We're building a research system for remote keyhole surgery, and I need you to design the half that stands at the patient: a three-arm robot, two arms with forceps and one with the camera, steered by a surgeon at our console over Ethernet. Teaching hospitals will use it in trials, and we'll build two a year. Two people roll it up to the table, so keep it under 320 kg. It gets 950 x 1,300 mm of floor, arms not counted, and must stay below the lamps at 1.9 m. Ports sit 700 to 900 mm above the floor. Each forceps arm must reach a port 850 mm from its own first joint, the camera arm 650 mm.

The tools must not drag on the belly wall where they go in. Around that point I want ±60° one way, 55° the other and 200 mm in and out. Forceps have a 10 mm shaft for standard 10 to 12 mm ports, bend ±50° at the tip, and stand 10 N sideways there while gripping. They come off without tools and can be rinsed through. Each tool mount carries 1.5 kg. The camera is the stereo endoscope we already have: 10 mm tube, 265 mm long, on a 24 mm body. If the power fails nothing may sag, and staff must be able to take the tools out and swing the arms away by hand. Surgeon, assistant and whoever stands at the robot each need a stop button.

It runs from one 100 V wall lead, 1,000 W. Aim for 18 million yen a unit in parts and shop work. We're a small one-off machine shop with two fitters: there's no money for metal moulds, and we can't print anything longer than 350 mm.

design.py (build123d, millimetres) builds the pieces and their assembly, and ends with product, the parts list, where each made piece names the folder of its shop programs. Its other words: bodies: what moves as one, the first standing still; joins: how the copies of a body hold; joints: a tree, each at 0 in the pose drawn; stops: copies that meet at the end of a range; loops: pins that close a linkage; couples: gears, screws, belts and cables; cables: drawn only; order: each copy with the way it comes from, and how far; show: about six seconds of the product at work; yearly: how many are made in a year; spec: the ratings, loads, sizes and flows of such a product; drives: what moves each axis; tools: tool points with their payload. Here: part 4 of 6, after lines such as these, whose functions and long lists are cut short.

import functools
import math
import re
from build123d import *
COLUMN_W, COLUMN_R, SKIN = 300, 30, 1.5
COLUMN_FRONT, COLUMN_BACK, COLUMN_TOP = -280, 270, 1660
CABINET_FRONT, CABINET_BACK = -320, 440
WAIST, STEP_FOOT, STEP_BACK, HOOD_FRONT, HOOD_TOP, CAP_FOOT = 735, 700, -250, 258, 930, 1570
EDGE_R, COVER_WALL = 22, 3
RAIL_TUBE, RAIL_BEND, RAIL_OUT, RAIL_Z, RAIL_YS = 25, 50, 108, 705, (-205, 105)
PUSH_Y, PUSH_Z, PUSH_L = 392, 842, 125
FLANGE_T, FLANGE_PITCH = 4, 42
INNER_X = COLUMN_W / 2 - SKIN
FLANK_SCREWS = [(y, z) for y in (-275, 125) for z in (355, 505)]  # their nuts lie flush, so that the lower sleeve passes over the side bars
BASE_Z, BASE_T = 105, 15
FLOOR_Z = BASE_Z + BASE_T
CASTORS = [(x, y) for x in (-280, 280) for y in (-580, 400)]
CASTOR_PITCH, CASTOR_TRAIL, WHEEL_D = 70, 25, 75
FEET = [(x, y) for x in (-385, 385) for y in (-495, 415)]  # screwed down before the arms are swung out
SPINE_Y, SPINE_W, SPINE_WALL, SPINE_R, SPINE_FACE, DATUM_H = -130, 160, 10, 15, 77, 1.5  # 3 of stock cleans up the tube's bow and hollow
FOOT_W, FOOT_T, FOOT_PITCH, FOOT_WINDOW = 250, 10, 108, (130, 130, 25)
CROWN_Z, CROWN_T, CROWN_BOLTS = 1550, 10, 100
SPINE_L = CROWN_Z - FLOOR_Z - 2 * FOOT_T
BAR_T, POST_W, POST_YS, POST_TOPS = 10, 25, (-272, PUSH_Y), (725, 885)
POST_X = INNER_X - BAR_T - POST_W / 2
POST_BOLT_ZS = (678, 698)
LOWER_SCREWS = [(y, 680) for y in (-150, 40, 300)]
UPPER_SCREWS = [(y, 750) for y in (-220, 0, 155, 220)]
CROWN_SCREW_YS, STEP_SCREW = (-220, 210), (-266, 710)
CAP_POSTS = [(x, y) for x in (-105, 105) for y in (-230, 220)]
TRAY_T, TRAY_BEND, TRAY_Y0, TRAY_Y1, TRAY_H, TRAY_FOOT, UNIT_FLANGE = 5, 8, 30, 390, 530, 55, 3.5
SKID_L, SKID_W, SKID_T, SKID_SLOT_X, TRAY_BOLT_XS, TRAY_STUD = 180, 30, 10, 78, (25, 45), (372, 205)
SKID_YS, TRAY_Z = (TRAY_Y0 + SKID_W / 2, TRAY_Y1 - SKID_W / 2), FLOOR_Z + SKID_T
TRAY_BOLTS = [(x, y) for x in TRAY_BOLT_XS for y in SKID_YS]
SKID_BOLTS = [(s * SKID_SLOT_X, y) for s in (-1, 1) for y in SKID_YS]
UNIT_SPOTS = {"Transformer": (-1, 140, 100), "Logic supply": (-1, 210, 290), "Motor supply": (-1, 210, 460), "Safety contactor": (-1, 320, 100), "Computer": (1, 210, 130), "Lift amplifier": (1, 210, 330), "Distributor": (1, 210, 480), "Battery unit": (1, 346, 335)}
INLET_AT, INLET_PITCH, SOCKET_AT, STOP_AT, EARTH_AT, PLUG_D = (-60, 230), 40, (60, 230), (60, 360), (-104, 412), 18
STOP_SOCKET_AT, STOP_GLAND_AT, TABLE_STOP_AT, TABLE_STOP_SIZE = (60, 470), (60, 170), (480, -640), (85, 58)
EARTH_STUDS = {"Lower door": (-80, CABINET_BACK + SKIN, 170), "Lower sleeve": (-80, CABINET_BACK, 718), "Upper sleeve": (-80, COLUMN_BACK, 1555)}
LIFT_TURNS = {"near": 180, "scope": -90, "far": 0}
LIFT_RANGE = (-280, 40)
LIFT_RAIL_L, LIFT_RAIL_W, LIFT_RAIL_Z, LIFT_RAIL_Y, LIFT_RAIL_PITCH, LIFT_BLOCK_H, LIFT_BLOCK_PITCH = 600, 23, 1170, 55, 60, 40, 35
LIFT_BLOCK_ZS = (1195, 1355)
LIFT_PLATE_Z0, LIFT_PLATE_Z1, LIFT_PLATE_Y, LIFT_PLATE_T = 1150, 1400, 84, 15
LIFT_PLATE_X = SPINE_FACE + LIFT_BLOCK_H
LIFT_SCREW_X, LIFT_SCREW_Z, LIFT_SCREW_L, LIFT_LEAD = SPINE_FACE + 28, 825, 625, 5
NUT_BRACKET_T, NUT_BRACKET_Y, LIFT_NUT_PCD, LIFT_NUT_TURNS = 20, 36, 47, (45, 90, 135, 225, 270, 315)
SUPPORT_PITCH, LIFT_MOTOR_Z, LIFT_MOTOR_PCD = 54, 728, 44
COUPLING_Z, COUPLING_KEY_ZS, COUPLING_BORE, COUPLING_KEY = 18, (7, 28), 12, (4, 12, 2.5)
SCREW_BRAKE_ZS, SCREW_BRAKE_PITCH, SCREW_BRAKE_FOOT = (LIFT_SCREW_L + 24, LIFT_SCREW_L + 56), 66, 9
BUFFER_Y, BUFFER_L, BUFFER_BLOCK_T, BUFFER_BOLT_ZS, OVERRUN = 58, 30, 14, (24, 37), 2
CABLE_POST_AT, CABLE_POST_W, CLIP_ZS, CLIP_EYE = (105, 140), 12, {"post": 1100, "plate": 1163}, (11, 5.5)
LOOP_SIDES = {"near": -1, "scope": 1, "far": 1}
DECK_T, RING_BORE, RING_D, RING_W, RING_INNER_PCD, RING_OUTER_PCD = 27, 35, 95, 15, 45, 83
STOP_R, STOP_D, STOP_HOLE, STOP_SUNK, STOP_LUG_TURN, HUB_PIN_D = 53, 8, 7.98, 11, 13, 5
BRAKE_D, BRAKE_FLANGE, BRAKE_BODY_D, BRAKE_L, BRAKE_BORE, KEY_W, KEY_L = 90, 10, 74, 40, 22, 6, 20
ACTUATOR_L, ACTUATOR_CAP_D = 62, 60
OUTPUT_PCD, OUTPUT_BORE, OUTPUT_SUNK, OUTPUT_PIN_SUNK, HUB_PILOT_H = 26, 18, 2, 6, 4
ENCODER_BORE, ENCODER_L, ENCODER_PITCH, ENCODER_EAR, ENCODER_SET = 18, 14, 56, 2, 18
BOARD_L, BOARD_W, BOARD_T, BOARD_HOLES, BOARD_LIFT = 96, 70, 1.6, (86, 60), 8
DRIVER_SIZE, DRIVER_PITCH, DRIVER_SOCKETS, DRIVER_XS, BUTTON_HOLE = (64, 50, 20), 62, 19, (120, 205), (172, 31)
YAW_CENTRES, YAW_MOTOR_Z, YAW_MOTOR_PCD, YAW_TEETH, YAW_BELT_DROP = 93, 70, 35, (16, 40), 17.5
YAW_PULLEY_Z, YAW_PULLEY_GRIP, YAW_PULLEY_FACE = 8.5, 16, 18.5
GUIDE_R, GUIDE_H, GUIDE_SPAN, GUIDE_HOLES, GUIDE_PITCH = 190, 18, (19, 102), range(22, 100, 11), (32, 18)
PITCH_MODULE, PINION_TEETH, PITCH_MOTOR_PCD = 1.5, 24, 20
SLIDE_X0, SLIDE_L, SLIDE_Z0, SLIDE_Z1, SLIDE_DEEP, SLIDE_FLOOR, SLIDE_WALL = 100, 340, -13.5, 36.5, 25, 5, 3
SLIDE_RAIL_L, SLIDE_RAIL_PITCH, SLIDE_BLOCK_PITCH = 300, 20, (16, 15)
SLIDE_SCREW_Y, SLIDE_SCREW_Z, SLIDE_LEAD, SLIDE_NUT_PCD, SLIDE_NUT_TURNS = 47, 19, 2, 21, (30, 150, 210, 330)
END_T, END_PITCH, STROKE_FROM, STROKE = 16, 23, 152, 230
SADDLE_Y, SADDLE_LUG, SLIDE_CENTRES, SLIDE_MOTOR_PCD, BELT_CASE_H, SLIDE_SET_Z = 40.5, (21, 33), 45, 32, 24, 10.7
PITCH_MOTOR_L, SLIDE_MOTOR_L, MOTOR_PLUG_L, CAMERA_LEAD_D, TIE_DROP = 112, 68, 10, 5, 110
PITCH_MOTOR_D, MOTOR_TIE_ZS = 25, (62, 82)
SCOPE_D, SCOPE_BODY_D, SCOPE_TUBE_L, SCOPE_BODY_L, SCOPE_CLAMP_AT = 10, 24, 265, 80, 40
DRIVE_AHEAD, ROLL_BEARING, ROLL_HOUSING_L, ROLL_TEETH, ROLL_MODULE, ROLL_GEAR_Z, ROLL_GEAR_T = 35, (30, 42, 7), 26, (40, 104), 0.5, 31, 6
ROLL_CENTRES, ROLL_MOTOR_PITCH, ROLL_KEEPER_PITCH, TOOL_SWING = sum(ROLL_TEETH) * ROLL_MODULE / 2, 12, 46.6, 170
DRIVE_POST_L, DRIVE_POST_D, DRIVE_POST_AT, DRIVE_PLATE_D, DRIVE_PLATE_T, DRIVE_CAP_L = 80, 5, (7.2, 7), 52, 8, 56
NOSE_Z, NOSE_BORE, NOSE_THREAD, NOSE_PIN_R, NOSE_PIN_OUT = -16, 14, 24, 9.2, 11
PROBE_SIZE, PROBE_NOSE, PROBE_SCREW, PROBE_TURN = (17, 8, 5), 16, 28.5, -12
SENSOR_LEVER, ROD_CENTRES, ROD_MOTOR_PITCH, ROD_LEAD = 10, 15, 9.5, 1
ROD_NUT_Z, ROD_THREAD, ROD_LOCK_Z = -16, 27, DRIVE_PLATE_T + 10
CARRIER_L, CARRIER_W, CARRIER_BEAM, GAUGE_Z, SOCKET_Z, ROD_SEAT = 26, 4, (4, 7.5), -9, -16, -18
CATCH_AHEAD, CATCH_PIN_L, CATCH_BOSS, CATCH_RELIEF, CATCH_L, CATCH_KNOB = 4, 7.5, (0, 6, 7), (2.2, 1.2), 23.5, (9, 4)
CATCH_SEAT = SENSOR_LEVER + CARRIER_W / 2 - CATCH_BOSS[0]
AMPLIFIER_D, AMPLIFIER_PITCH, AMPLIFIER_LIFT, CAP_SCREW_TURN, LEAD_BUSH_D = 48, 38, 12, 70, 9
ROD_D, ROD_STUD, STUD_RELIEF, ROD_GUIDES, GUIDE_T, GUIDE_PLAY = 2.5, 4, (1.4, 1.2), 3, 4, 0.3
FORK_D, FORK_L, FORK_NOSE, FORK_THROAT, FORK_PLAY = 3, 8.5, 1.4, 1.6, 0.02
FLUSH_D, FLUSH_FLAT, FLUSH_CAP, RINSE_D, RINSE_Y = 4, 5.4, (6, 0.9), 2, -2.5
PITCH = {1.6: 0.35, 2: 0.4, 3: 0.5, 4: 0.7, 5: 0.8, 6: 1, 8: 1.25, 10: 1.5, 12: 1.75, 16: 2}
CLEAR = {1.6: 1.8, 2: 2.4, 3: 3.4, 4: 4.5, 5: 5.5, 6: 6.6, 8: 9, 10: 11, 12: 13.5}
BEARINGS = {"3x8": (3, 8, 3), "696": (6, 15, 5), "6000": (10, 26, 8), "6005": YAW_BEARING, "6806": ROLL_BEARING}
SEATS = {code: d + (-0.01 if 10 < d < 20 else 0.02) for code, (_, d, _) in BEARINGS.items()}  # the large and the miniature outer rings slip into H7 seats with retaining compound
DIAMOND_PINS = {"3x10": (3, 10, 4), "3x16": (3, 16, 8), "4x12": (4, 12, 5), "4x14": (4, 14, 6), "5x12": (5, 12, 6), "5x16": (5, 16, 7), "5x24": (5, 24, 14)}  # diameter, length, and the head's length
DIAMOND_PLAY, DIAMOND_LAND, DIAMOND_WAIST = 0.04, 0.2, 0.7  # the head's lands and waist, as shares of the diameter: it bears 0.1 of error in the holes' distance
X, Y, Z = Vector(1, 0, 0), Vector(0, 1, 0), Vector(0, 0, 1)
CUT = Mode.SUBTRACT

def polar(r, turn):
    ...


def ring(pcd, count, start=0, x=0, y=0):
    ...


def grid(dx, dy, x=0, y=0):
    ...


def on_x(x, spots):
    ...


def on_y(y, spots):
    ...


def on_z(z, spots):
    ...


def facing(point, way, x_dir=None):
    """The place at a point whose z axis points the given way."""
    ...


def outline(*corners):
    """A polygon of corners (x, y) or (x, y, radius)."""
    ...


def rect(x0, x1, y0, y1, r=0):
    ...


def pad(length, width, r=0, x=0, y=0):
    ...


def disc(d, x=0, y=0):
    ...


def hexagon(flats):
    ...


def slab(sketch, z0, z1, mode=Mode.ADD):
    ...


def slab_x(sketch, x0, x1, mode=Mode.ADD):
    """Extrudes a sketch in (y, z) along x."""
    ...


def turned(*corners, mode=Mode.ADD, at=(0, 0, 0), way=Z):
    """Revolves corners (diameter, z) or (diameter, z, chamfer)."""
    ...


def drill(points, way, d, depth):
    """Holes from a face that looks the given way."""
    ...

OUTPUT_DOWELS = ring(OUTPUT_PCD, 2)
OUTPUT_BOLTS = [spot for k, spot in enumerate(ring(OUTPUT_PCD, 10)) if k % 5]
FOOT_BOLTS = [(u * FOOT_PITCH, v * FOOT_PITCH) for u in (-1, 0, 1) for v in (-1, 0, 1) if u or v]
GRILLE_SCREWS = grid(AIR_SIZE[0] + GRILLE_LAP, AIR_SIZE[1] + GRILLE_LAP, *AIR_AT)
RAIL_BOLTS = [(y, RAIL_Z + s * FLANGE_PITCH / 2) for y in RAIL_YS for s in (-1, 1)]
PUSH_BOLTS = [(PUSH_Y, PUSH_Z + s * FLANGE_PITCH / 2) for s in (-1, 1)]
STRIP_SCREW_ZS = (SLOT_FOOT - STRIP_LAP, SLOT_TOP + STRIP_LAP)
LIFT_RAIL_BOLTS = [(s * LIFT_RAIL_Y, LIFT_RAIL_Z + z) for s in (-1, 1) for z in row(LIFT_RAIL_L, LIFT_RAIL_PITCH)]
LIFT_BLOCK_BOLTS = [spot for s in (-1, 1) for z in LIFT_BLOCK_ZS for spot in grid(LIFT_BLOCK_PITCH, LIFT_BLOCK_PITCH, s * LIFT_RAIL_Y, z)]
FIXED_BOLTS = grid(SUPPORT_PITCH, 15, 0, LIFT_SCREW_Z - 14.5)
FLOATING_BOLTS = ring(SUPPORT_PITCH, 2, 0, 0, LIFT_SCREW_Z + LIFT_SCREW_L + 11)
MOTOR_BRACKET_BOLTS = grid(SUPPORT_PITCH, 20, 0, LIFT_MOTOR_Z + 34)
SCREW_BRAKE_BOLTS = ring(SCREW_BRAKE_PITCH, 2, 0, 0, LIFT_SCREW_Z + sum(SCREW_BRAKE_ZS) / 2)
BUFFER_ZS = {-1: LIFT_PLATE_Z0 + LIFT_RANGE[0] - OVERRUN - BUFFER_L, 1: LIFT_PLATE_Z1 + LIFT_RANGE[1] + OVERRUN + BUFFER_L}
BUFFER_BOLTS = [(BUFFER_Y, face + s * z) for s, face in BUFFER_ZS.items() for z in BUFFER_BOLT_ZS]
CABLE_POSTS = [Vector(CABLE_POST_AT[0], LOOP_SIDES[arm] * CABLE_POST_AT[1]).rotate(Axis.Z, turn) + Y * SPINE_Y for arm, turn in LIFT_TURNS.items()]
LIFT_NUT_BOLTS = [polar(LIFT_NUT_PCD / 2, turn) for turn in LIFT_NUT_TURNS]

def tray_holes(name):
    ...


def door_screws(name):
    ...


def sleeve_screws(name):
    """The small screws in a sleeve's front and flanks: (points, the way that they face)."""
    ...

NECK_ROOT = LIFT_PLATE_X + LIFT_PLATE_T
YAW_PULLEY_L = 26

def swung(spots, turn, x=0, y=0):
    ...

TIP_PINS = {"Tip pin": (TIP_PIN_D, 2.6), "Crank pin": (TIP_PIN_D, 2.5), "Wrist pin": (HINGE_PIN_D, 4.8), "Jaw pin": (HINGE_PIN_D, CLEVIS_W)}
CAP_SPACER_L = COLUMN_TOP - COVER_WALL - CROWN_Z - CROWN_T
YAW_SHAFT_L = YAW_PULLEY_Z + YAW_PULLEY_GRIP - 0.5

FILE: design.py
def make_joint_inner_ring():
    with BuildPart() as inner:
        turned((RING_BORE, -RING_W, 0.6), (66, -RING_W), (66, 0), (RING_BORE, 0, 0.6))
        drill(on_z(0, ring(RING_INNER_PCD, 8)), Z, 4, RING_W)
    return inner.part


def geared_case(body_l, cap_d, length):
    """A hollow strain wave unit of size 20: its flange, its body, and the cap over its encoder."""
    bore = BRAKE_BORE + 0.4
    with BuildPart() as case:
        turned((36.2, 0), (BRAKE_D, 0, 0.5), (BRAKE_D, BRAKE_FLANGE), (BRAKE_BODY_D, BRAKE_FLANGE), (BRAKE_BODY_D, body_l, 1), (cap_d, body_l), (cap_d, length, 1), (bore, length), (bore, 28.5),
               (36.2, 28.5), (36.2, 12), (54, 12), (54, 6), (36.2, 6))
        drill(on_z(BRAKE_FLANGE, ring(RING_OUTER_PCD, 8)), Z, CLEAR[4], BRAKE_FLANGE)
    return case.part


def make_brake():
    return geared_case(BRAKE_L, 46, BRAKE_L + 20)


def make_actuator():
    return geared_case(ACTUATOR_L - 14, ACTUATOR_CAP_D, ACTUATOR_L)


def gear_output(bore):
    turned((bore, OUTPUT_SUNK, 0.5), (36, OUTPUT_SUNK), (36, 6), (53, 6), (53, 12), (36, 12), (36, 28), (bore, 28))


def flanged_output():
    with BuildPart() as output:
        gear_output(OUTPUT_BORE)
        drill(on_z(OUTPUT_SUNK, OUTPUT_BOLTS), -Z, 4, 10)
        drill(on_z(OUTPUT_SUNK, OUTPUT_DOWELS), -Z, HUB_PIN_D, OUTPUT_PIN_SUNK + 1)
    return output.part


def make_brake_rotor():
    return flanged_output()


def make_roll_actuator_output():
    return flanged_output()


def make_actuator_output():
    with BuildPart() as output:
        gear_output(BRAKE_BORE)
        slab(rect(0, BRAKE_BORE / 2 + 2.8, -KEY_W / 2, KEY_W / 2), 0, 28, CUT)
    return output.part


def make_encoder():
    with BuildPart() as encoder:
        slab(disc(44), 0, ENCODER_L)
        slab(pad(ENCODER_PITCH + 7, 8, 3), 0, ENCODER_EAR)
        drill([(0, 0, ENCODER_L)], Z, 24.1, ENCODER_L)
        drill(on_z(ENCODER_EAR, ring(ENCODER_PITCH, 2)), Z, CLEAR[3], ENCODER_EAR)
    return encoder.part


def make_encoder_hub():
    with BuildPart() as hub:
        turned((ENCODER_BORE, 1), (24, 1), (24, ENCODER_L + 0.5), (28, ENCODER_L + 0.5), (28, ENCODER_SET + 3), (ENCODER_BORE, ENCODER_SET + 3))
        drill([(0, 14, ENCODER_SET)], Y, 3, 8)
    return hub.part


def make_servo_driver():
    length, width, high = DRIVER_SIZE
    with BuildPart() as driver:
        slab(pad(length, width, 2), 0, high)
        slab(pad(12, DRIVER_PITCH + 8, 3), 0, 2)
        drill(on_z(2, ring(DRIVER_PITCH, 2, 90)), Z, CLEAR[3], 2)
        for s in (-1, 1):
            slab_x(pad(36, 8, 0, 0, high / 2), s * (length / 2 - 6), s * length / 2, CUT)  # keyed sockets
        for k in (-1, 0, 1):
            slab(pad(9, 36, 0, k * DRIVER_SOCKETS), high - 6, high, CUT)
    return driver.part


def make_spindle_nut():
    """M20 x 1, in the sizes of DIN 981 KM4."""
    with BuildPart() as nut:
        turned((20, 0), (32, 0, 1), (32, 6, 1), (20, 6))
        for x, y in ring(32, 4):
            slab(pad(4, 4, 0, x, y), 0, 6, CUT)
    return nut.part


def pulley_d(teeth, pitch):
    return teeth * pitch / math.pi - {2: 0.51, 5: 1.14}[pitch]


def pulley(teeth, pitch, bore, hub_d, hub_l, face, set_m=0, set_z=0, keyed=False):
    """A timing pulley on a hub, whose short nose keeps it off the bearing's outer ring. The keyed wheel has no flanges, so that its belt slides on."""
    d, rim = pulley_d(teeth, pitch), pitch / 4
    with BuildPart() as wheel:
        flank = [(d / 2, -0.3), (d / 2 - 0.38 * pitch, -0.17), (d / 2 - 0.38 * pitch, 0.17), (d / 2, 0.3)]
        slab(outline(*[polar(r, (k + part) * 360 / teeth) for k in range(teeth) for r, part in flank]), hub_l, hub_l + face)
        for z in (hub_l, hub_l + face - rim) if not keyed else ():
            slab(disc(d + 1.2 * pitch - 1 * (pitch > 2) * 2), z, z + rim)
        if hub_l:
            turned((0, 0), (1.4 * bore, 0), (1.4 * bore, 0.5), (hub_d, 0.5), (hub_d, hub_l), (0, hub_l))
        drill([(0, 0, 0)], -Z, bore, hub_l + face)
        if set_m:
            drill([(d, 0, set_z)], X, set_m, d)
        if keyed:
            slab(rect(0, bore / 2 + 2.8, -KEY_W / 2, KEY_W / 2), 0, hub_l + face, CUT)
    return wheel.part


def belt(teeth, pitch, centres, width):
    """It lies on the tips of two pulleys, at the origin and on the x axis; its teeth are left off."""
    with BuildPart() as band:
        for grow, mode in ((0.3 * pitch, Mode.ADD), (0, CUT)):
            r0, r1 = (pulley_d(n, pitch) / 2 + grow for n in teeth)
            turn = math.degrees(math.acos((r0 - r1) / centres))
            a, b, c, d = polar(r0, turn), polar(r0, -turn), *[swung([(r1, 0)], s * turn, centres)[0] for s in (-1, 1)]
            slab(Face(Wire([Edge.make_three_point_arc(a, (-r0, 0), b), Edge.make_line(b, c), Edge.make_three_point_arc(c, (centres + r1, 0), d), Edge.make_line(d, a)])), -width / 2, width / 2, mode)
    return band.part


def make_yaw_wheel():
    return pulley(YAW_TEETH[1], 5, 20, 30, 5, YAW_PULLEY_L - 5, keyed=True)


def make_yaw_pulley():
    """Its D bore slides onto the motor's shaft under the belt; a screw in the shaft's end holds it against the flat's shoulder."""
    with BuildPart() as wheel:
        add(pulley(YAW_TEETH[0], 5, 10, 0, 0, YAW_PULLEY_FACE))
        slab(rect(4, 5, -3, 3), 0, YAW_PULLEY_GRIP)
        drill([(0, 0, YAW_PULLEY_FACE)], Z, 13, YAW_PULLEY_FACE - YAW_PULLEY_GRIP)
    return wheel.part


def make_yaw_belt():
    return belt(YAW_TEETH[::-1], 5, YAW_CENTRES, 15)


def make_slide_pulley():
    return pulley(20, 2, 5, 14, 7, 8, 3, 3.7)


def make_slide_belt():
    return belt((20, 20), 2, SLIDE_CENTRES, 6)


def make_rod_pulley():
    return pulley(16, 2, 3, 9, 5, 5, 2, 2.8)


def make_rod_belt():
    return belt((16, 16), 2, ROD_CENTRES, 3)


SLIDE_THREAD = SLIDE_L - 2 * END_T


def make_slide_screw():
    """Its shoulder at the fixed bearings is z = 0; the drive end points to +z."""
    with BuildPart() as screw:
        turned((0, -SLIDE_THREAD - 8), (6, -SLIDE_THREAD - 8), (6, -SLIDE_THREAD), (8, -SLIDE_THREAD), (8, 0), (6, 0), (6, END_T + 6), (5, END_T + 6), (5, END_T + 21), (0, END_T + 21))
        slab(rect(2, 5, -5, 5), END_T + 7, END_T + 21, CUT)
    return screw.part


def make_slide_nut():
    with BuildPart() as nut:
        slab(disc(27) & pad(30, 18), 0, 4)
        slab(disc(13.98), -12, 0)
        drill([(0, 0, 4)], Z, 8, 16)
        drill(on_z(4, [polar(SLIDE_NUT_PCD / 2, turn) for turn in SLIDE_NUT_TURNS]), Z, CLEAR[3], 4)
    return nut.part


def make_slide_lock_nut():
    with BuildPart() as nut:
        slab(disc(8.6), 0, 1)
        slab(hexagon(10), 1, 5.5)
        drill([(0, 0, 0)], -Z, 6, 5.5)
    return nut.part


def make_rod_screw():
    with BuildPart() as screw:
        turned((0, -ROD_THREAD), (4, -ROD_THREAD), (4, 0), (3, 0), (3, ROD_LOCK_Z + 4.5), (0, ROD_LOCK_Z + 4.5))
        slab(rect(1.2, 3, -3, 3), DRIVE_PLATE_T + 1, DRIVE_PLATE_T + 5, CUT)
    return screw.part


def make_rod_nut():
    with BuildPart() as nut:
        turned((4, -6), (6, -6), (6, 0), (8, 0), (8, 9), (4, 9))
    return nut.part


def make_strain_gauge():
    with BuildPart() as gauge:
        slab_x(pad(3, 6), 0, 0.3)
    return gauge.part


def make_flush_plug():
    """It is 0.2 tight in the flush port, and the spindle's bore keeps it there."""
    d, t = FLUSH_CAP
    with BuildPart() as plug:
        turned((0, -2), (FLUSH_D + 0.2, -2, 0.3), (FLUSH_D + 0.2, 0), (d, 0), (d, t, 0.3), (0, t))
    return plug.part


def make_forceps_switch():
    """It looks along -x at the union nut, which goes wherever the forceps goes."""
    length, width, high = PROBE_SIZE
    with BuildPart() as switch:
        slab(rect(PROBE_NOSE, PROBE_NOSE + length, -width / 2, width / 2, 1), -high, 0)
        drill([(PROBE_SCREW, 0, 0)], Z, 3.2, high)
    return switch.part


def make_endoscope():
    """Along x, with the middle of its clamped body at the origin."""
    front = -SCOPE_CLAMP_AT
    with BuildPart() as scope:
        turned((0, front - SCOPE_TUBE_L), (SCOPE_D, front - SCOPE_TUBE_L), (SCOPE_D, front), (SCOPE_BODY_D, front, 3), (SCOPE_BODY_D, front + SCOPE_BODY_L), (0, front + SCOPE_BODY_L), way=X)
        slab(disc(9, 22), 0, 28)  # light post
        slab_x(disc(12, 0, 28), 15, 34)
    return scope.part


def make_camera_plug():
    with BuildPart() as plug:
        turned((0, 0), (10, 0), (PLUG_D, 15), (PLUG_D, 45), (14, 45), (14, 55), (0, 55), way=X)
    return plug.part


def make_light_guide_plug():
    with BuildPart() as plug:
        turned((0, 0), (12, 0), (PLUG_D, 10), (PLUG_D, 45), (9, 45), (9, 75), (0, 75), way=X)
    return plug.part


def make_cable_tie():
    d = CAMERA_LEAD_D
    with BuildPart() as tie:
        slab(pad(d + 2, 2 * d + 2, d / 2 + 1), -5, 5)
        slab(pad(d, 2 * d, d / 2), -5, 5, CUT)
    return tie.part


def make_motor_tie():
    with BuildPart() as tie:
        slab(disc(PITCH_MOTOR_D + 2), -1.25, 1.25)
        slab(pad(4.5, 4.5, 0.5, PITCH_MOTOR_D / 2 + 2.5), -2.25, 2.25)
        drill([(0, 0, 1.25)], Z, PITCH_MOTOR_D, 2.5)
    return tie.part


def make_camera_head():
    back = SCOPE_BODY_L - SCOPE_CLAMP_AT
    with BuildPart() as head:
        turned((0, back), (22, back), (22, back + 28, 2), (0, back + 28), way=X)
    return head.part


# ======================================================================== Parts list

WHITE, SILVER, BLACK, BRIGHT = "#ecebee paint", "aluminium", "#16171a paint", "stainless steel"
AL, HARD_AL, SHEET_AL, STEEL, FREE_STAINLESS, STAINLESS = "aluminium 6061-T6", "aluminium 7075-T6", "aluminium 5052-H32", "mild steel S235", "stainless steel 303", "stainless steel 304"
PIECES = {}


def made(material, finish, *names):
    for name in names:
        PIECES[name] = {"folder": name.lower().replace(" ", "_"), "material": material, "finish": finish}


def bought(title, *parts):
    """Each part of the unit: name, material, finish, grams, and its threads."""
    for name, material, finish, grams, *threads in parts:
        PIECES[name] = {"bought": title, "material": material, "finish": finish, "grams": grams, **({"threads": sum(threads, [])} if threads else {})}


def female(m, points, way, depth, pitch=None, male=False):
    return [{"male": male, "d": m, "pitch": pitch or PITCH[m], "from": list(p), "to": list(Vector(p) - way * depth)} for p in points]


def male(m, z0, z1, pitch=None):
    return female(m, [(0, 0, z0)], Z, z0 - z1, pitch, True)


def nut_thread(m, z0, z1, pitch=None):
    return female(m, [(0, 0, z0)], Z, z0 - z1, pitch)


made(STEEL, "#202224 paint", "Base plate")
made(STEEL, "grey paint", "Spine", "Spine foot", "Spine cap")
made(AL, SILVER, "Crown plate", "Front post", "Rear post", "Side bar", "Lift plate", "Nut bracket", "Lift motor bracket", "Buffer block", "Cable post", "Tray skid", "Wrist wing", "Boom spacer", "Tilt crank", "Drop tube", "Arm hub", "Scope hub",
     "Pitch mount", "Near saddle", "Far saddle", "Slide nose", "Scope guide", "Scope clamp", "Clamp cap", "Near tool shoe", "Far tool shoe", "Near roll housing", "Far roll housing", "Lock ring", "Motor plate")
made(AL, WHITE, "Shoulder neck", "Shoulder deck", "Inner link", "Inner deck", "Outer link", "Scope link", "Scope floor", "Wrist deck", "Roll deck", "Boom root", "Left boom side", "Right boom side", "Boom top",
     "Handle post", "Left horn", "Right horn", "Grip spacer", "Grip", "Grip plug", "Head case", "Head drum")
made(AL, BLACK, "Slide channel", "Slide block", "Belt case")
made(HARD_AL, SILVER, "Arc", "Forceps carriage", "Scope carriage", "Gear sector", "Roll spindle", "Rod carrier")
made(SHEET_AL, WHITE, "Lower sleeve", "Upper sleeve", "Lower door", "Upper door", "Outer lid", "Boom belly", "Head face", "Head lid")
made(SHEET_AL, SILVER, "Slot strip", "Electrics tray", "Air grille")
made(SHEET_AL, BLACK, "Slide cover", "Belt lid")
made("ABS", WHITE, "Column cap")
made("PA12", WHITE, "Step cover", "Rear hood", "Shoulder cover", "Cable hump", "Encoder hump", "Wrist cover")
made("PA12", "#1c5fae paint", "Pendant cradle")
made("PA12", "white plastic", "Cord grip", "Trunk guide")
made("acetal (POM)", "#e9e4d2 plastic", "Drive cap")
made("PA6", "#e9e4d2 plastic", "Guide bush", "Lead bush")
made("steel C45", "blackened steel", "Joint hub", "Tilt shaft", "Tilt link", "Pivot bush")
made(STAINLESS, BRIGHT, "Handrail", "Rail flange", "Push grip", "Forceps tube", "Forceps hub", "Wrist lug", "Rod guide", "Seal plate", "Motor flange")
made("stainless steel 420", BRIGHT, "Wrist rod", "Push rod", "Rod fork", "Jaw slider", "Grip slider", "Clevis", "Jaw", "Grip jaw", "Catch screw")  # vacuum hardened and ground where they slide
made("stainless spring steel 301", BRIGHT, "Tip link", "Cross link")
made("silicone", "#e9e4d2 plastic", "Rod seal")
made(FREE_STAINLESS, BRIGHT, "Link pin", "Yaw spindle", "Inner spacer", "Outer spacer", "Inner roll spacer", "Outer roll spacer", "Pitch pinion", "Roll pinion", "Union nut")
made("FR4", "green plastic", "Brake board", "Amplifier board")
for piece, planned in {
    "Wrist rod": male(2, 0, ROD_STUD), "Push rod": male(2, 0, ROD_STUD), "Rod fork": nut_thread(2, -FORK_L, ROD_STUD + 0.7 - FORK_L),
    "Catch screw": male(3, CATCH_SEAT - CATCH_RELIEF[1], CATCH_PIN_L), "Rod carrier": female(3, [(CATCH_BOSS[0], 0, ROD_SEAT - CATCH_AHEAD)], -X, CATCH_SEAT - CATCH_PIN_L + 1),
    "Grip": male(16, -8, -28), "Grip plug": male(16, -8, -28), "Grip spacer": nut_thread(16, 35, 13) + nut_thread(16, -35, -13),
    "Roll spindle": male(NOSE_THREAD, -8, NOSE_Z, 1) + male(ROLL_BEARING[0], 2, -6, 1), "Lock ring": nut_thread(ROLL_BEARING[0], 2, -6, 1), "Union nut": nut_thread(NOSE_THREAD, NOSE_Z + 7, NOSE_Z - 1, 1),
}.items():
    PIECES[piece]["threads"] = planned

HARD, GROUND, DARK = "bearing steel", "ground steel", "black paint"
bought("low-profile heavy swivel castor with brake, wheel 75 nylon, plate 90 x 90, 250 kg", ("Castor fork", STEEL, "zinc steel", 760), ("Castor wheel", "PA6", "grey plastic", 140))
bought("levelling foot M16 x 140, pad 60, 10 kN", ("Levelling foot", STEEL, "zinc steel", 380, male(16, 140, 30)))
bought("medical isolating transformer 100 V / 100 V 1 kVA, cased, with thermal fuse", ("Transformer", STEEL, "grey paint", 7200))
bought("enclosed power supply 24 V 350 W", ("Logic supply", "aluminium", SILVER, 760))
bought("enclosed power supply 48 V 600 W, 31 A peak for 5 s", ("Motor supply", "aluminium", SILVER, 1200))
bought("two-channel safety relay with contactors and monitor contact, coil 24 V, poles 48 V 50 A and 24 V 20 A", ("Safety contactor", "PA6", "yellow plastic", 600))
bought("fanless real-time computer 24 V 30 W, CAN and Ethernet", ("Computer", "aluminium", "dark grey paint", 1500))
bought("three-axis servo amplifier 48 V 3 x 8 A, with brake outputs and a built-in shunt regulator with braking resistor", ("Lift amplifier", "aluminium", DARK, 900))
bought("fused distribution block 48 V 50 A and 2 x 24 V 15 A, with CAN hub", ("Distributor", "PA6", "grey plastic", 380))
bought("DC back-up unit 24 V 5 A, with charger, fuse and NiMH battery 2 Ah", ("Battery unit", "aluminium", "grey paint", 850))
bought("camera plug, 12 pins", ("Camera plug", "brass", "nickel", 35))
bought("hook-and-loop cable tie, 10 wide", ("Cable tie", "PA6", "black plastic", 0.5))
bought("nylon cable tie 2.5 x 100", ("Motor tie", "PA6", "white plastic", 0.3))
bought("light guide adapter", ("Light guide plug", "brass", "nickel", 45))
bought("four-axis servo driver 24 to 48 V 4 x 6 A, CAN, separate logic supply, with brake outputs, encoder inputs, switch inputs and outputs, four 16 bit analogue inputs and a 5 V 0.5 A sensor supply", ("Servo driver", "aluminium", DARK, 85))
bought("IEC C14 inlet with two-pole switch and a fuse in each line, 10 A 250 V", ("Mains inlet", "PA6", "black plastic", 28))
bought("M12 panel socket, D-coded, 4 pins", ("Console socket", "brass", "nickel", 22, male(16, 0, -12, 1.5)))
bought("panel nut M16 x 1.5", ("Socket nut", "brass", "nickel", 3, nut_thread(16, 3, 0, 1.5)))
bought("emergency stop button 22 mm, twist release, 2 NC, 24 V 3 A", ("Stop button", "PA6", "red plastic", 55, male(22, 0, -14, 1)))
bought("ring nut M22 x 1", ("Stop ring", "PA6", "black plastic", 3, nut_thread(22, 6, 0, 1)))
bought("emergency stop for foot or palm, mushroom 90, pull release, 2 NC, 24 V 3 A, IP67, on 5 m of cord", ("Table stop", "PC", "yellow plastic", 260), ("Table stop head", "PC", "red plastic", 60))
bought("M12 panel socket, A-coded, 4 pins", ("Stop socket", "brass", "nickel", 22, male(16, 0, -12, 1.5)))
bought("gland lock nut M12 x 1.5", ("Gland nut", "PA6", "black plastic", 1, nut_thread(12, 5, 0, 1.5)))
bought("flush self-clinching nut M3 for 1.5 sheet", ("Flush nut", "stainless steel", BRIGHT, 0.1, nut_thread(3, SKIN, 0)))
bought("cable gland M12 x 1.5 for 6 mm cord", ("Gland", "PA6", "black plastic", 4, male(12, 0, -8, 1.5)))
bought("hand pendant with eight keys, 24 V, CAN", ("Pendant", "aluminium", SILVER, 170), ("Pendant cap", "ABS", "black plastic", 10),
       ("Pendant boot", "ABS", "black plastic", 35), ("Pendant keys", "PET", "#5d9a80 plastic", 5))
bought("push button M16 x 1, 1 NO, 24 V 1 A", ("Release button", "PA6", "black plastic", 12, male(16, 0, -11, 1)))
bought("latching push switch M16 x 1 with sunken key, two change-over contacts, 24 V 3 A", ("Override switch", "stainless steel", BRIGHT, 16, male(16, 0, -11, 1)))
bought("profile rail 25, 600 long, with two standard carriages, 26.5 kN", ("Lift rail", HARD, GROUND, 1926),
       ("Lift block", HARD, GROUND, 510, female(6, on_z(LIFT_BLOCK_H, grid(LIFT_BLOCK_PITCH, LIFT_BLOCK_PITCH)), Z, 8)))
bought("profile rail and carriage miniature 9, long, 300 long, 2.55 kN", ("Slide rail", HARD, GROUND, 114), ("Slide runner", HARD, GROUND, 26, female(3, on_z(10, grid(*SLIDE_BLOCK_PITCH)), Z, 3)))
bought("curved profile rail and carriage 12, radius 190, 83 degrees, 4.7 kN", ("Pitch rail", HARD, GROUND, 228), ("Pitch block", HARD, GROUND, 80, female(4, on_z(GUIDE_H, grid(*GUIDE_PITCH, GUIDE_R)), Z, 5)))  # its maker grinds this radius to order
bought("ball screw and nut 20 x 5, thread 625 long, 15.2 kN", ("Lift screw", HARD, "bright steel", 1500, male(20, 0, LIFT_SCREW_L, LIFT_LEAD), male(15, -28, -40, 1)),
       ("Lift nut", HARD, "grey steel", 338, nut_thread(20, 41, -10, LIFT_LEAD)))
bought("ball screw and nut 8 x 2, thread 308 long, 1.3 kN", ("Slide screw", HARD, "bright steel", 120, male(8, 0, -SLIDE_THREAD, SLIDE_LEAD), male(6, END_T - 1, END_T + 6, 0.75)),
       ("Slide nut", HARD, "grey steel", 19, nut_thread(8, 4, -12, SLIDE_LEAD)))
bought("self-locking bearing nut M6 x 0.75", ("Slide lock nut", STEEL, "blackened steel", 2, nut_thread(6, 5.5, 0, 0.75)))
bought("ball screw and nut 4 x 1, thread 27 long, 0.56 kN", ("Rod screw", HARD, "bright steel", 3.5, male(4, 0, -ROD_THREAD, ROD_LEAD), male(3, ROD_LOCK_Z - 1, ROD_LOCK_Z + 4.5)),
       ("Rod nut", HARD, "grey steel", 3, nut_thread(4, 9, -6, ROD_LEAD), male(6, 0, -6, 0.5)))
bought("fixed bearing unit BK15, angular contact pair with lock nut", ("Fixed support", STEEL, "blackened steel", 480), ("Fixed sleeve", HARD, GROUND, 90, nut_thread(15, -28, -39, 1)))
bought("floating bearing unit BF15", ("Floating support", STEEL, "blackened steel", 350), ("Floating sleeve", HARD, GROUND, 30))
bought("disc coupling 30 x 35, bores 12 with keyways, 8 N m", ("Coupling", "aluminium", SILVER, 50, female(4, [(15, 0, z) for z in COUPLING_KEY_ZS], X, 7)))
bought("spring-applied friction brake on a foot, 1 N m, 24 V 7 W, D bore 12", ("Screw brake", STEEL, "zinc steel", 390), ("Screw brake rotor", "steel", "blackened steel", 40))
bought("rubber buffer 20 x 30 with steel stud M6", ("Lift buffer", "rubber", "black rubber", 18, male(6, 0, 12)))
bought("polyurethane stop sleeve 10 x 12 on a steel core, bore 4.2", ("Pitch stop", "TPU", "black rubber", 2))
bought("cushioned P-clip for 7 mm cable, hole 4.5", ("Cable clip", STEEL, "zinc steel", 3))
bought("servo motor 48 V 100 W 0.32 N m, planetary gearbox 10:1, brake, multi-turn encoder", ("Lift motor", "aluminium", DARK, 1250, female(4, on_z(0, ring(LIFT_MOTOR_PCD, 4, 45)), Z, 10)),
       ("Lift motor shaft", "steel", GROUND, 50))
bought("DC servo motor 40 mm 48 V 150 W 0.18 N m, planetary gearbox 43:1, brake, encoder", ("Yaw motor", "steel", DARK, 900, female(3, on_z(0, ring(YAW_MOTOR_PCD, 4, 45)), Z, 8)),
       ("Yaw motor brake", "steel", BRIGHT, 110), ("Yaw motor encoder", "PA6", "black plastic", 25), ("Yaw motor shaft", "steel", GROUND, 22, nut_thread(5, YAW_SHAFT_L, YAW_SHAFT_L - 13)))
bought("DC servo motor 25 mm 48 V 20 W 0.028 N m, planetary gearbox 71:1, brake, multi-turn absolute encoder", ("Pitch motor", "steel", DARK, 265, female(3, on_z(0, ring(PITCH_MOTOR_PCD, 3, 60)), Z, 5)),
       ("Pitch motor shaft", "steel", GROUND, 5), ("Pitch motor plug", "PA6", "white plastic", 3))
bought("DC servo motor 25 mm 48 V 20 W 0.028 N m, right-angle planetary gearbox 71:1, brake, multi-turn absolute encoder", ("Angle motor", "steel", DARK, 440, female(3, on_z(0, ring(PITCH_MOTOR_PCD, 3, 60)), Z, 5)),
       ("Angle motor shaft", "steel", GROUND, 5))
bought("servo motor 40 x 40 48 V 30 W 0.095 N m, brake, multi-turn absolute encoder", ("Slide motor", "aluminium", DARK, 330, female(3, on_z(0, ring(SLIDE_MOTOR_PCD, 4, 45)), Z, 6)),
       ("Slide motor shaft", "steel", GROUND, 5), ("Slide motor plug", "PA6", "white plastic", 3))
bought("DC servo motor 16 mm 24 V 5 W 0.0045 N m, planetary gearbox 84:1, encoder", ("Roll motor", "steel", BRIGHT, 62, female(2, on_z(0, ring(ROLL_MOTOR_PITCH, 2)), Z, 5)), ("Roll motor shaft", "steel", GROUND, 2))
bought("DC servo motor 13 mm 24 V 3 W 0.0036 N m, planetary gearbox 26:1, encoder", ("Rod motor", "steel", BRIGHT, 40, female(1.6, on_z(0, ring(ROD_MOTOR_PITCH, 2, 90)), Z, 3.5)),
       ("Rod motor shaft", "steel", GROUND, 2))
bought("crossed roller ring RU66, 35 x 95 x 15, bolt holes in both rings, 22.3 kN", ("Joint outer ring", HARD, GROUND, 371), ("Joint inner ring", HARD, GROUND, 249, female(4, on_z(0, ring(RING_INNER_PCD, 8)), Z, RING_W)))
bought("geared holding brake 100 N m: hollow strain wave gear 50:1, spring-applied friction brake 2 N m 24 V 10 W, absolute encoder 17 bit CANopen, output flange 8 x M4, 90 x 60",
       ("Brake", STEEL, "zinc steel", 900), ("Brake rotor", "steel", "blackened steel", 150, female(4, on_z(OUTPUT_SUNK, OUTPUT_BOLTS), -Z, 10)))
bought("hollow servo actuator 48 V 50 W 0.5 N m, strain wave gearbox 100:1, with brake, absolute encoder and CANopen driver, output flange 8 x M4, 90 x 62",
       ("Roll actuator", STEEL, DARK, 1050), ("Roll actuator output", "steel", "blackened steel", 150, female(4, on_z(OUTPUT_SUNK, OUTPUT_BOLTS), -Z, 10)))
bought("hollow servo actuator 48 V 50 W 0.5 N m, strain wave gearbox 100:1, with brake, absolute encoder and CANopen driver, bore 22, 90 x 62",
       ("Actuator", STEEL, DARK, 1050), ("Actuator output", "steel", "blackened steel", 150))
bought("hollow-shaft absolute encoder 17 bit, CANopen, 24 V, bore 18", ("Encoder", "aluminium", DARK, 40), ("Encoder hub", "aluminium", SILVER, 12, female(3, [(0, 14, ENCODER_SET)], Y, 5)))
bought("self-locking bearing nut M20 x 1, 32 x 6", ("Spindle nut", STEEL, "bright steel", 19, nut_thread(20, 6, 0, 1)))
bought("timing pulley HTD 5M, 40 teeth, bore 20 with keyway", ("Yaw wheel", "aluminium", SILVER, 150))
bought("timing pulley HTD 5M, 16 teeth, D bore 10", ("Yaw pulley", "steel", "blackened steel", 45))
bought("timing pulley GT2, 20 teeth, bore 5", ("Slide pulley", "aluminium", SILVER, 5, female(3, [(7, 0, 3.7)], X, 4.5)))
bought("timing pulley GT2, 16 teeth, bore 3", ("Rod pulley", "aluminium", SILVER, 1.6, female(2, [(4.5, 0, 2.8)], X, 3)))
bought("timing belt HTD 5M, 15 wide, endless, 330 long", ("Yaw belt", "rubber", "black rubber", 18))
bought("timing belt GT2, 6 wide, endless, 130 long", ("Slide belt", "rubber", "black rubber", 1))
bought("timing belt GT2, 3 wide, endless, 62 long", ("Rod belt", "rubber", "black rubber", 0.3))
for piece in ("Yaw belt", "Slide belt", "Rod belt"):
    PIECES[piece]["flexible"] = True
bought("foil strain gauge, full bridge 350 ohm, 5 V", ("Strain gauge", "PET", "#b9782a plastic", 0.01))
bought("flat inductive proximity switch 17 x 8 x 5, range 2.5, 24 V, normally closed", ("Forceps switch", "PA6", "black plastic", 2))
bought("hardened ground shaft 5 x 80, one end M3 male, the other tapped", ("Drive post", "stainless steel", BRIGHT, 12, male(3, 0, -6), nut_thread(3, DRIVE_POST_L, DRIVE_POST_L - 9)))
bought("angular contact ball bearing for ball screws, 3 x 8 x 3, 0.6 kN axial", ("Outer ring 3x8", HARD, GROUND, 0.5), ("Inner ring 3x8", HARD, GROUND, 0.2))
bought("stereo endoscope 10 mm with camera head", ("Endoscope", "stainless steel", BRIGHT, 260), ("Camera head", "aluminium", DARK, 60))
bought("hardened dowel pin ISO 8734 8 m6 x 18", ("Stop pin 8x18", HARD, GROUND, 7))
for size, (d, length, head) in DIAMOND_PINS.items():
    bought(f"hardened diamond locating pin, shank {d} p6 x {length - head}, head {d - DIAMOND_PLAY:g} x {head}", (f"Diamond pin {size}", HARD, GROUND, round(0.005 * d * d * length, 1)))
for piece, (d, length) in TIP_PINS.items():
    bought(f"hardened stainless precision pin {d} m6 x {length}, 50 HRC", (piece, "stainless steel 420", BRIGHT, round(0.006 * d * d * length, 2)))
bought("knurled thumb screw DIN 464 M4 x 20, stainless", ("Thumb screw M4x20", "stainless steel", BRIGHT, 9, male(4, 0, -20)))
bought("flanged silicone plug for a 4 mm hole, autoclavable", ("Flush plug", "silicone", "#e9e4d2 plastic", 0.06))
bought("slotted spring pin ISO 8752 5 x 28, heavy duty, 17.54 kN", ("Spring pin 5x28", "spring steel", "oiled spring steel", 2.6))
for m, length, grams in ((3, 8, 0.6), (3, 12, 0.8), (5, 12, 2.8)):
    bought(f"flanged button head screw ISO 7380-2 M{m} x {length}", (f"Flange screw M{m}x{length}", "steel", "blackened steel", grams, male(m, 0, -length)))
bought("parallel key DIN 6885 A 4 x 4 x 12", ("Coupling key", "steel C45", "bright steel", 1.4))
bought("parallel key DIN 6885 A 6 x 6 x 20", ("Key", "steel C45", "bright steel", 5))

for piece, m, length, stud, grams in (("Cap spacer", 5, CAP_SPACER_L, 8, 14), ("Board spacer", 3, BOARD_LIFT, 6, 0.7), ("Amplifier spacer", 3, AMPLIFIER_LIFT, 6, 0.9)):
    bought(f"hexagon standoff male-female M{m} x {length}", (piece, "aluminium", SILVER, grams, male(m, 0, -stud), nut_thread(m, length, length - min(length - 1, 3 * m))))
PIECES.update({"Clinch nut": {"bought": "CLINCH M3"}, "Foot nut": {"bought": "ISO4035 M16"}})
STANDARDS = {"Screw": "ISO4762", "Button screw": "ISO7380", "Countersunk screw": "ISO10642", "Set screw": "ISO4026", "Lock nut": "ISO10511", "Dowel": "ISO2338", "Inner ring": "BEARING", "Outer ring": "BEARING"}


def listed(piece):
    kind, _, size = piece.rpartition(" ")
    return PIECES.get(piece) or {"bought": f"{STANDARDS[kind]} {size}", **({"finish": "blackened steel"} if "crew" in kind else {})}


# ======================================================================== Assembly

# Every screw, set screw and threaded ring that has no locking nut goes in with medium thread locker, but for those that are turned by hand.
# Locating dowels (m6), shut in between their two pieces, and the journals of bought screws (k5) are tight by their tolerance and drawn at nominal size
PLACES, BODIES = {}, {"cart": []}
JOINS, JOINTS, STOPS, LOOPS, COUPLES, DRIVES, TOOLS, CABLES = [], [], [], [], [], [], [], []
HERE = Location()
BRAKE, ACTUATOR, ROLL_ACTUATOR = ("Brake", "Brake rotor"), ("Actuator", "Actuator output"), ("Roll actuator", "Roll actuator output")
TRIM_RATING = (35, 60, 5)  # boom roll and head tilt carry weight, so they are never let go: the pendant jogs them


def figures(vector, digits=3):
    return [round(v, digits) + 0.0 for v in vector]


class Bench:
    """Puts copies in place, in the order of assembly; places and ways are given in its own frame."""

    def __init__(self, frame=HERE, body="cart", steps=None):
        self.frame, self.body, self.steps = frame, body, [] if steps is None else steps

    def at(self, place=HERE, body=None):
        return Bench(self.frame * place, body or self.body, self.steps)

    def aside(self, place=HERE, body=None):
        return Bench(self.frame * place, body or self.body)

    def point(self, p=(0, 0, 0)):
        return figures((self.frame * Pos(Vector(p))).position, 6)

    def way(self, v):
        return figures((self.frame * Pos(Vector(v))).position - self.frame.position, 9)

    def copy(self, piece, place=HERE, body=None):
        PLACES.setdefault(piece, []).append(self.frame * place)
        name = f"{piece}-{len(PLACES[piece])}"
        BODIES.setdefault(body or self.body, []).append(name)
        return name

    def step(self, names, way, travel):
        self.steps.append({"put": names, **({"from": self.way(way), "travel": travel} if self.steps else {})})
        return names

    def put(self, piece, place=HERE, way=Z, travel=60, body=None):
        return self.step([self.copy(piece, place, body)], way, travel)[0]

    def several(self, piece, places, way=Z, travel=60, body=None):
        return self.step([self.copy(piece, place, body) for place in places], way, travel)

    def unit(self, parts, way=Z, travel=60):
        """The parts (piece, place, body) of one bought unit."""
        return self.step([self.copy(*part) for part in parts], way, travel)

    def screws(self, piece, points, way=Z, body=None):
        return self.several(piece, [facing(p, way) for p in points], way, float(re.search(r"x([\d.]+)$", piece)[1]) + 2, body)

    def round_about(self, *moves):
        """The last step's way out, where it takes more than one move."""
        self.steps[-1] = {"put": self.steps[-1]["put"], "path": [self.way(move) for move in moves]}

    def rail_screws(self, piece, points, way, covered, shifts):
        """The screws that a rail's carriages cover go in last, with the carriages slid aside."""
        self.screws(piece, [p for p in points if not covered(p)], way)
        self.screws(piece, [p for p in points if covered(p)], way)
        self.steps[-1]["aside"] = {name: self.way(shift) for name, shift in shifts.items()}

    def dowels(self, piece, points, way, into, body=None):
        names = self.screws(piece, points, way, body)
        join("press", into, *names)
        return names

    def locating_pins(self, size, points, way, into, through=False):
        """A round dowel, and a diamond pin whose lands stand across the line between the two. They are pressed in shank first, or through their piece from behind. Gives the dowel."""
        (a, b), entry, travel = map(Vector, points), -way if through else way, DIAMOND_PINS[size][1] + 2
        names = self.step([self.copy(f"Dowel {size}", facing(a, way)), self.copy(f"Diamond pin {size}", facing(b, way, b - a))], entry, travel)
        join("press", into, *names)
        return names[0]

    def clocking_pin(self, size, point, into):
        """A diamond pin beside a pilot on the z axis: the pilot centres, and the pin's lands set the angle."""
        join("press", into, self.put(f"Diamond pin {size}", facing(point, Z, Vector(*point[:2])), Z, DIAMOND_PINS[size][1] + 2))

    def bearing(self, code, point, way, housing, shaft_body, preload=0):
        """A ball bearing, pushed down to the point in a bore that opens the given way; gives its inner ring."""
        outer, inner = self.unit([(f"Outer ring {code}", facing(point, way)), (f"Inner ring {code}", facing(point, way) * Pos(0, 0, preload), shaft_body)], way, 40)
        join("glue" if SEATS[code] > BEARINGS[code][1] else "press", housing, outer)
        return inner

    def belt_set(self, kind, place, *seats, set_screw=None):
        """An endless belt is looped round two loose pulleys, and the three go onto their shafts together. Gives the pulleys and the belt."""
        loose, wheels = self.aside(), []
        for seat_bench in seats:
            wheel = Bench(seat_bench.frame, seat_bench.body, loose.steps)
            wheels.append(wheel.put(f"{kind} pulley"))
            if set_screw:
                wheel.screws(*set_screw)
        band = self.copy(f"{kind} belt", place)
        loose.steps.append({"put": [band], "in_place": "wound"})
        self.fit(loose, f"{seats[0].body} belt", Z, 30)
        return wheels, band

    def fit(self, group, name, way=Z, travel=100):
        self.steps.append({"group": name, "steps": group.steps})
        self.step([f"@{name}"], way, travel)

    def joint(self, name, kind, on, moves, axis=Z, span=None, at=(0, 0, 0), **more):
        JOINTS.append({"name": name, "type": kind, "on": on, "moves": moves, "at": self.point(at), "axis": self.way(axis), **({"range": figures(span)} if span else {}), **more})

    def rotor(self, body, at=(0, 0, 0), axis=Z):
        self.joint(body, "hinge", self.body, body, axis, at=at)

    def loop(self, a, b, at, axis):
        LOOPS.append({"between": [a, b], "at": self.point(at), "axis": self.way(axis)})


def join(kind, first, *others):
    JOINS.extend([first, other, kind] for other in others)


def couple(follows, drive, follower, driver, **how):
    COUPLES.append({"follows": follows, "drive": drive, "between": [follower, driver], **how})


def drive(joint, by, rated, peak, speed, **more):
    DRIVES.append({"joint": joint, "by": list(by), "rated": rated, "peak": peak, "speed": speed, **more})


def cable(d, finish, through):
    CABLES.append({"d": d, "finish": finish, "through": [[body, figures(point, 2), figures(way.normalized())] for body, point, way in through]})


def build_base(cart):
    cart.put("Base plate", Pos(0, 0, BASE_Z))
    for k, (x, y) in enumerate(CASTORS, 1):
        castor, axle = cart.at(Pos(x, y, BASE_Z) * Rot(0, 0, math.copysign(90, y))), (CASTOR_TRAIL, 0, WHEEL_D / 2 - BASE_Z)
        castor.unit([("Castor fork",), ("Castor wheel", facing(axle, Y), f"wheel {k}")], X, 150)
        castor.screws("Screw M8x16", on_z(-4, grid(CASTOR_PITCH, CASTOR_PITCH)), -Z)
        castor.rotor(f"wheel {k}", axle, Y)  # the fork also swivels under its plate
    cart.put("Air grille", Pos(0, 0, BASE_Z), -Z, 30)
    cart.screws("Screw M4x8", on_z(BASE_Z - SKIN, GRILLE_SCREWS), -Z)
    cart.several("Levelling foot", [Pos(*spot) for spot in FEET], -Z, 40)
    cart.several("Foot nut", [Pos(p) for p in on_z(FLOOR_Z, FEET)], Z, 25)
    spine = cart.aside(Pos(0, SPINE_Y, FLOOR_Z))
    foot, tube = spine.put("Spine foot"), spine.put("Spine", Pos(0, 0, FOOT_T))
    join("weld", tube, foot, spine.put("Spine cap", Pos(0, 0, FOOT_T + SPINE_L)))  # MIG fillets all round
    cart.fit(spine, "spine")
    cart.screws("Screw M12x25", [(x, SPINE_Y + y, FLOOR_Z + FOOT_T) for x, y in FOOT_BOLTS])


def fit_clip(bench, point, way, side):
    bench.put("Cable clip", facing(point, way, Z * side), way, 12)
    bench.screws("Screw M4x8", [Vector(point) + way * 1.5], way)


def build_lift(cart, arm):
    lift = cart.at(Pos(0, SPINE_Y) * Rot(0, 0, LIFT_TURNS[arm]))
    carriage, rotor = f"{arm} shoulder", f"{arm} lift screw"
    for s in (-1, 1):
        _, *blocks = lift.unit([("Lift rail", facing((SPINE_FACE, s * LIFT_RAIL_Y, LIFT_RAIL_Z), X)), *[("Lift block", facing((SPINE_FACE, s * LIFT_RAIL_Y, z), X), carriage) for z in LIFT_BLOCK_ZS]], X)
        lift.rail_screws("Screw M6x20", on_x(SPINE_FACE + 13, [spot for spot in LIFT_RAIL_BOLTS if s * spot[0] > 0]), X, lambda p: p[2] > LIFT_BLOCK_ZS[0] - 50, dict(zip(blocks, (Z * -250, Z * -250))))
    axis, nut_z = lift.aside(Pos(LIFT_SCREW_X, 0)), LIFT_PLATE_Z0 - NUT_BRACKET_T
    shoulder = Pos(0, 0, LIFT_SCREW_Z)
    screw, nut = axis.unit([("Lift screw", shoulder, rotor), ("Lift nut", Pos(0, 0, nut_z), carriage)])
    axis.put("Nut bracket", Pos(0, 0, nut_z), Z, 360, carriage)
    axis.screws("Screw M6x25", on_z(nut_z - 10, LIFT_NUT_BOLTS), -Z, carriage)
    axis.unit([("Fixed support", shoulder), ("Fixed sleeve", shoulder, rotor)], -Z, 70)
    join("press", screw, axis.unit([("Floating support", shoulder), ("Floating sleeve", shoulder, rotor)], Z, 30)[1])
    axis.unit([("Screw brake", shoulder), ("Screw brake rotor", shoulder, rotor)], Z, 40)  # it holds three times the arm's weight, should coupling or gearbox fail
    key_bed, key_zs = COUPLING_BORE / 2 - COUPLING_KEY[2], [COUPLING_Z + z for z in COUPLING_KEY_ZS]
    axis.put("Coupling key", Pos(key_bed, 0, LIFT_MOTOR_Z + key_zs[1]), X, 10, rotor)
    lift.fit(axis, f"{arm} lift screw", X)
    lift.screws("Screw M6x16", on_x(SPINE_FACE + SCREW_BRAKE_FOOT, SCREW_BRAKE_BOLTS), X)
    lift.screws("Screw M6x35", on_x(LIFT_SCREW_X + 1, FIXED_BOLTS + FLOATING_BOLTS), X)
    motor = lift.aside(Pos(LIFT_SCREW_X, 0, LIFT_MOTOR_Z))
    motor.put("Lift motor bracket")
    by = motor.unit([("Lift motor",), ("Lift motor shaft", HERE, rotor)], -Z)
    motor.screws("Screw M4x20", on_z(12, ring(LIFT_MOTOR_PCD, 4, 45)))
    motor.put("Coupling key", Pos(key_bed, 0, key_zs[0]), X, 10, rotor)
    motor.put("Coupling", Pos(0, 0, COUPLING_Z), body=rotor)
    lift.fit(motor, f"{arm} lift motor", -Z, 40)
    lift.screws("Screw M6x16", on_x(SPINE_FACE + 8, MOTOR_BRACKET_BOLTS), X)
    lift.screws("Set screw M4x8", [(LIFT_SCREW_X + key_bed + COUPLING_KEY[0] + 8, 0, LIFT_MOTOR_Z + z) for z in key_zs], X, rotor)
    lift.put("Lift plate", Pos(LIFT_PLATE_X, 0), X, body=carriage)
    lift.screws("Screw M6x12", on_x(NECK_ROOT - 9, LIFT_BLOCK_BOLTS), X, carriage)
    lift.screws("Screw M5x30", [(LIFT_PLATE_X + LIFT_PLATE_T / 2, s * NUT_BRACKET_Y, nut_z) for s in (-1, 1)], -Z, carriage)
    side = LOOP_SIDES[arm]
    fit_clip(lift.at(body=carriage), (LIFT_PLATE_X + LIFT_PLATE_T / 2, side * LIFT_PLATE_Y, CLIP_ZS["plate"]), Y * side, side)
    for s, z in BUFFER_ZS.items():
        stop = lift.aside(facing((SPINE_FACE, BUFFER_Y, z), Z * s))
        name = stop.put("Buffer block")
        stop.put("Lift buffer", Pos(LIFT_BLOCK_H + LIFT_PLATE_T / 2, 0), -Z, 15)
        lift.fit(stop, name.lower().replace("-", " "), X, 70)
    lift.screws("Screw M6x20", on_x(SPINE_FACE + BUFFER_BLOCK_T, BUFFER_BOLTS), X)
    lift.joint(f"{arm} lift", "slide", "cart", carriage, Z, LIFT_RANGE, (LIFT_PLATE_X, 0, LIFT_BLOCK_ZS[0]), after=room_for(f"{arm} lift"))
    lift.rotor(rotor, (LIFT_SCREW_X, 0, LIFT_SCREW_Z))
    couple(rotor, f"{arm} lift", screw, nut, ratio=-360 / LIFT_LEAD, unit=True)
    drive(f"{arm} lift", by, 2000, 3200, 20, brake=True)
    return lift


def earth_stud(bench, piece):
    """A screw and nut on a spot left bare of paint; the lead's ring lug and toothed washer are left off."""
    bench.screws("Button screw M4x8", [EARTH_STUDS[piece]], Y)
    bench.put("Lock nut M4", facing(Vector(EARTH_STUDS[piece]) - Y * SKIN, -Y), -Y, 12)


def build_sleeve(cart, piece, door_name, back):
    sleeve = cart.aside()
    name = sleeve.put(piece)
    for points, way in ((on_y(back, door_screws(door_name)), Y), *sleeve_screws(piece)):
        join("press", name, *sleeve.several("Clinch nut", [facing(Vector(p) - way * SKIN, -way) for p in points], -way, 8))
    for points, way in sleeve_screws(piece):
        sleeve.screws("Button screw M3x5", points, way)
    if piece == "Lower sleeve":
        for s in (-1, 1):
            join("press", name, *sleeve.several("Flush nut", [facing(p, X * s) for p in on_x(s * INNER_X, FLANK_SCREWS)], -X * s, 8))
    earth_stud(sleeve, piece)
    return sleeve


def build_electrics(cart):
    """The tray stands on its skids and is screwed down from above before the covers go on; for service it slides out at the back."""
    tray = cart.aside(Pos(0, 0, TRAY_Z))
    tray.put("Electrics tray")
    tray.several("Tray skid", [Pos(0, y, -SKID_T) for y in SKID_YS], -Z)
    tray.screws("Screw M5x12", on_z(TRAY_T, TRAY_BOLTS))
    for name, (s, y, z) in UNIT_SPOTS.items():
        tray.put(name, facing((s * TRAY_T / 2, y, z), X * s, Y * s), X * s)
        tray.screws("Screw M4x8", on_x(s * (TRAY_T / 2 + UNIT_FLANGE), tray_holes(name)), X * s)
    tray.screws("Button screw M4x12", on_x(TRAY_T / 2, [TRAY_STUD]), X)  # earth stud of the bare tray and the cases on it
    tray.put("Lock nut M4", facing((-TRAY_T / 2, *TRAY_STUD), -X), -X, 12)
    cart.fit(tray, "electrics", Y, 440)
    cart.screws("Screw M6x20", on_z(TRAY_Z, SKID_BOLTS))


def build_doors(cart):
    panel, face = cart.aside(), CABINET_BACK + SKIN
    panel.put("Lower door")
    panel.put("Mains inlet", facing(on_y(face, [INLET_AT])[0], Y, -X), Y)
    panel.screws("Button screw M3x10", on_y(face + 3, ring(INLET_PITCH, 2, 0, *INLET_AT)), Y)
    panel.several("Lock nut M3", [facing(p, -Y) for p in on_y(CABINET_BACK, ring(INLET_PITCH, 2, 0, *INLET_AT))], -Y, 8)
    for piece, spot in (("Console socket", SOCKET_AT), ("Stop socket", STOP_SOCKET_AT), ("Gland", STOP_GLAND_AT)):
        panel.put(piece, facing(on_y(face, [spot])[0], Y), Y)
        panel.put("Gland nut" if piece == "Gland" else "Socket nut", facing(on_y(CABINET_BACK, [spot])[0], -Y), -Y, 15)
    earth_stud(panel, "Lower door")
    cart.fit(panel, "lower door", Y, 60)
    cart.put("Upper door", way=Y)
    cart.screws("Button screw M3x6", on_y(face, door_screws("Lower door")) + on_y(COLUMN_BACK + SKIN, door_screws("Upper door")), Y)


def build_cabinet(cart):
    cart.screws("Screw M5x12", on_z(FLOOR_Z, [EARTH_AT]))  # main earth point, on a spot left bare of paint
    for s in (-1, 1):
        for piece, y in zip(("Front post", "Rear post"), POST_YS):
            cart.put(piece, Pos(s * POST_X, y, FLOOR_Z))
        cart.screws("Screw M10x35", [(s * POST_X, y, BASE_Z) for y in POST_YS], -Z)
        cart.put("Side bar", Pos(s * (INNER_X - BAR_T / 2), 0), X * s)
        for y in POST_YS:
            cart.screws("Screw M5x30", [(s * (POST_X - POST_W / 2), y, z) for z in POST_BOLT_ZS], -X * s)
            cart.round_about(-X * s * 32, Y * math.copysign(100, y))
    cart.fit(build_sleeve(cart, "Lower sleeve", "Lower door", CABINET_BACK), "lower cover", Z, 1500)
    upper = build_sleeve(cart, "Upper sleeve", "Upper door", COLUMN_BACK)
    for turn in LIFT_TURNS.values():
        face = upper.at(Pos(0, SPINE_Y) * Rot(0, 0, turn))
        face.put("Slot strip", Pos(INNER_X, 0), Z, 720)
        face.screws("Button screw M3x5", [(COLUMN_W / 2, 0, z) for z in STRIP_SCREW_ZS], X)
    cart.put("Step cover", way=-Y, travel=100)
    cart.fit(upper, "upper cover", Z, 850)
    crown = cart.aside()
    crown.put("Crown plate", Pos(0, 0, CROWN_Z))
    for (arm, turn), spot in zip(LIFT_TURNS.items(), CABLE_POSTS):
        hanger, side = crown.at(Pos(spot) * Rot(0, 0, turn)), LOOP_SIDES[arm]
        hanger.put("Cable post", Pos(0, 0, CROWN_Z), -Z)
        hanger.screws("Screw M5x20", [(0, 0, CROWN_Z + CROWN_T)])
        fit_clip(hanger, (0, -side * CABLE_POST_W / 2, CLIP_ZS["post"]), -Y * side, side)
    cart.fit(crown, "crown", Z, 500)
    cart.screws("Screw M8x20", on_z(CROWN_Z + CROWN_T, grid(CROWN_BOLTS, CROWN_BOLTS, 0, SPINE_Y)))
    cart.several("Cap spacer", [Pos(p) for p in on_z(CROWN_Z + CROWN_T, CAP_POSTS)])
    cart.put("Column cap", Pos(0, 0, CAP_FOOT + 1), travel=110)
    cart.screws("Button screw M5x12", on_z(COLUMN_TOP, CAP_POSTS))
    hood = cart.aside()
    hood.put("Rear hood")
    hood.put("Stop button", Pos(*STOP_AT, HOOD_TOP))
    hood.put("Stop ring", Pos(*STOP_AT, HOOD_TOP - COVER_WALL - 6), -Z)
    cart.fit(hood, "hood", Y, 200)
    for s in (-1, 1):
        x, out = s * COLUMN_W / 2, X * s
        cart.screws("Button screw M4x10", on_x(x, LOWER_SCREWS + UPPER_SCREWS + [STEP_SCREW] + [(y, CROWN_Z + CROWN_T / 2) for y in CROWN_SCREW_YS]), out)
        cart.screws("Button screw M3x5", on_x(x, FLANK_SCREWS), out)
        rail, grip = cart.aside(), cart.aside()
        flanges = rail.several("Rail flange", [facing((x, y, RAIL_Z), out) for y in RAIL_YS])
        join("weld", rail.put("Handrail", facing((x + s * FLANGE_T, sum(RAIL_YS) / 2, RAIL_Z), Z, out), out), *flanges)  # TIG, dressed
        join("weld", grip.put("Rail flange", facing((x, PUSH_Y, PUSH_Z), out)), grip.put("Push grip", facing((x + s * FLANGE_T, PUSH_Y, PUSH_Z), out), out))
        cart.fit(rail, f"{'far' if s > 0 else 'near'} handrail", out)
        cart.fit(grip, f"{'far' if s > 0 else 'near'} push grip", out)
        cart.screws("Screw M5x16", on_x(x + s * FLANGE_T, RAIL_BOLTS), out)
        cart.screws("Screw M5x30", on_x(x + s * FLANGE_T, PUSH_BOLTS), out)


def fit_encoder(bench, shaft_body):
    """An encoder on the face z = 0, round a shaft along z."""
    bench.unit([("Encoder",), ("Encoder hub", HERE, shaft_body)], Z, 50)
    bench.screws("Screw M3x8", on_z(ENCODER_EAR, ring(ENCODER_PITCH, 2)))
    bench.screws("Set screw M3x5", [(0, ENCODER_BORE / 2 + 4.99, ENCODER_SET)], Y, shaft_body)


def fit_geared(bench, parts, shaft_body, turn=0):
    """A geared brake or an actuator on the face z = 0, round a shaft along z."""
    pair = bench.unit([(parts[0],), (parts[1], Rot(0, 0, turn), shaft_body)], Z, 100)
    bench.screws("Screw M4x20", on_z(BRAKE_FLANGE, ring(RING_OUTER_PCD, 8)))
    return pair
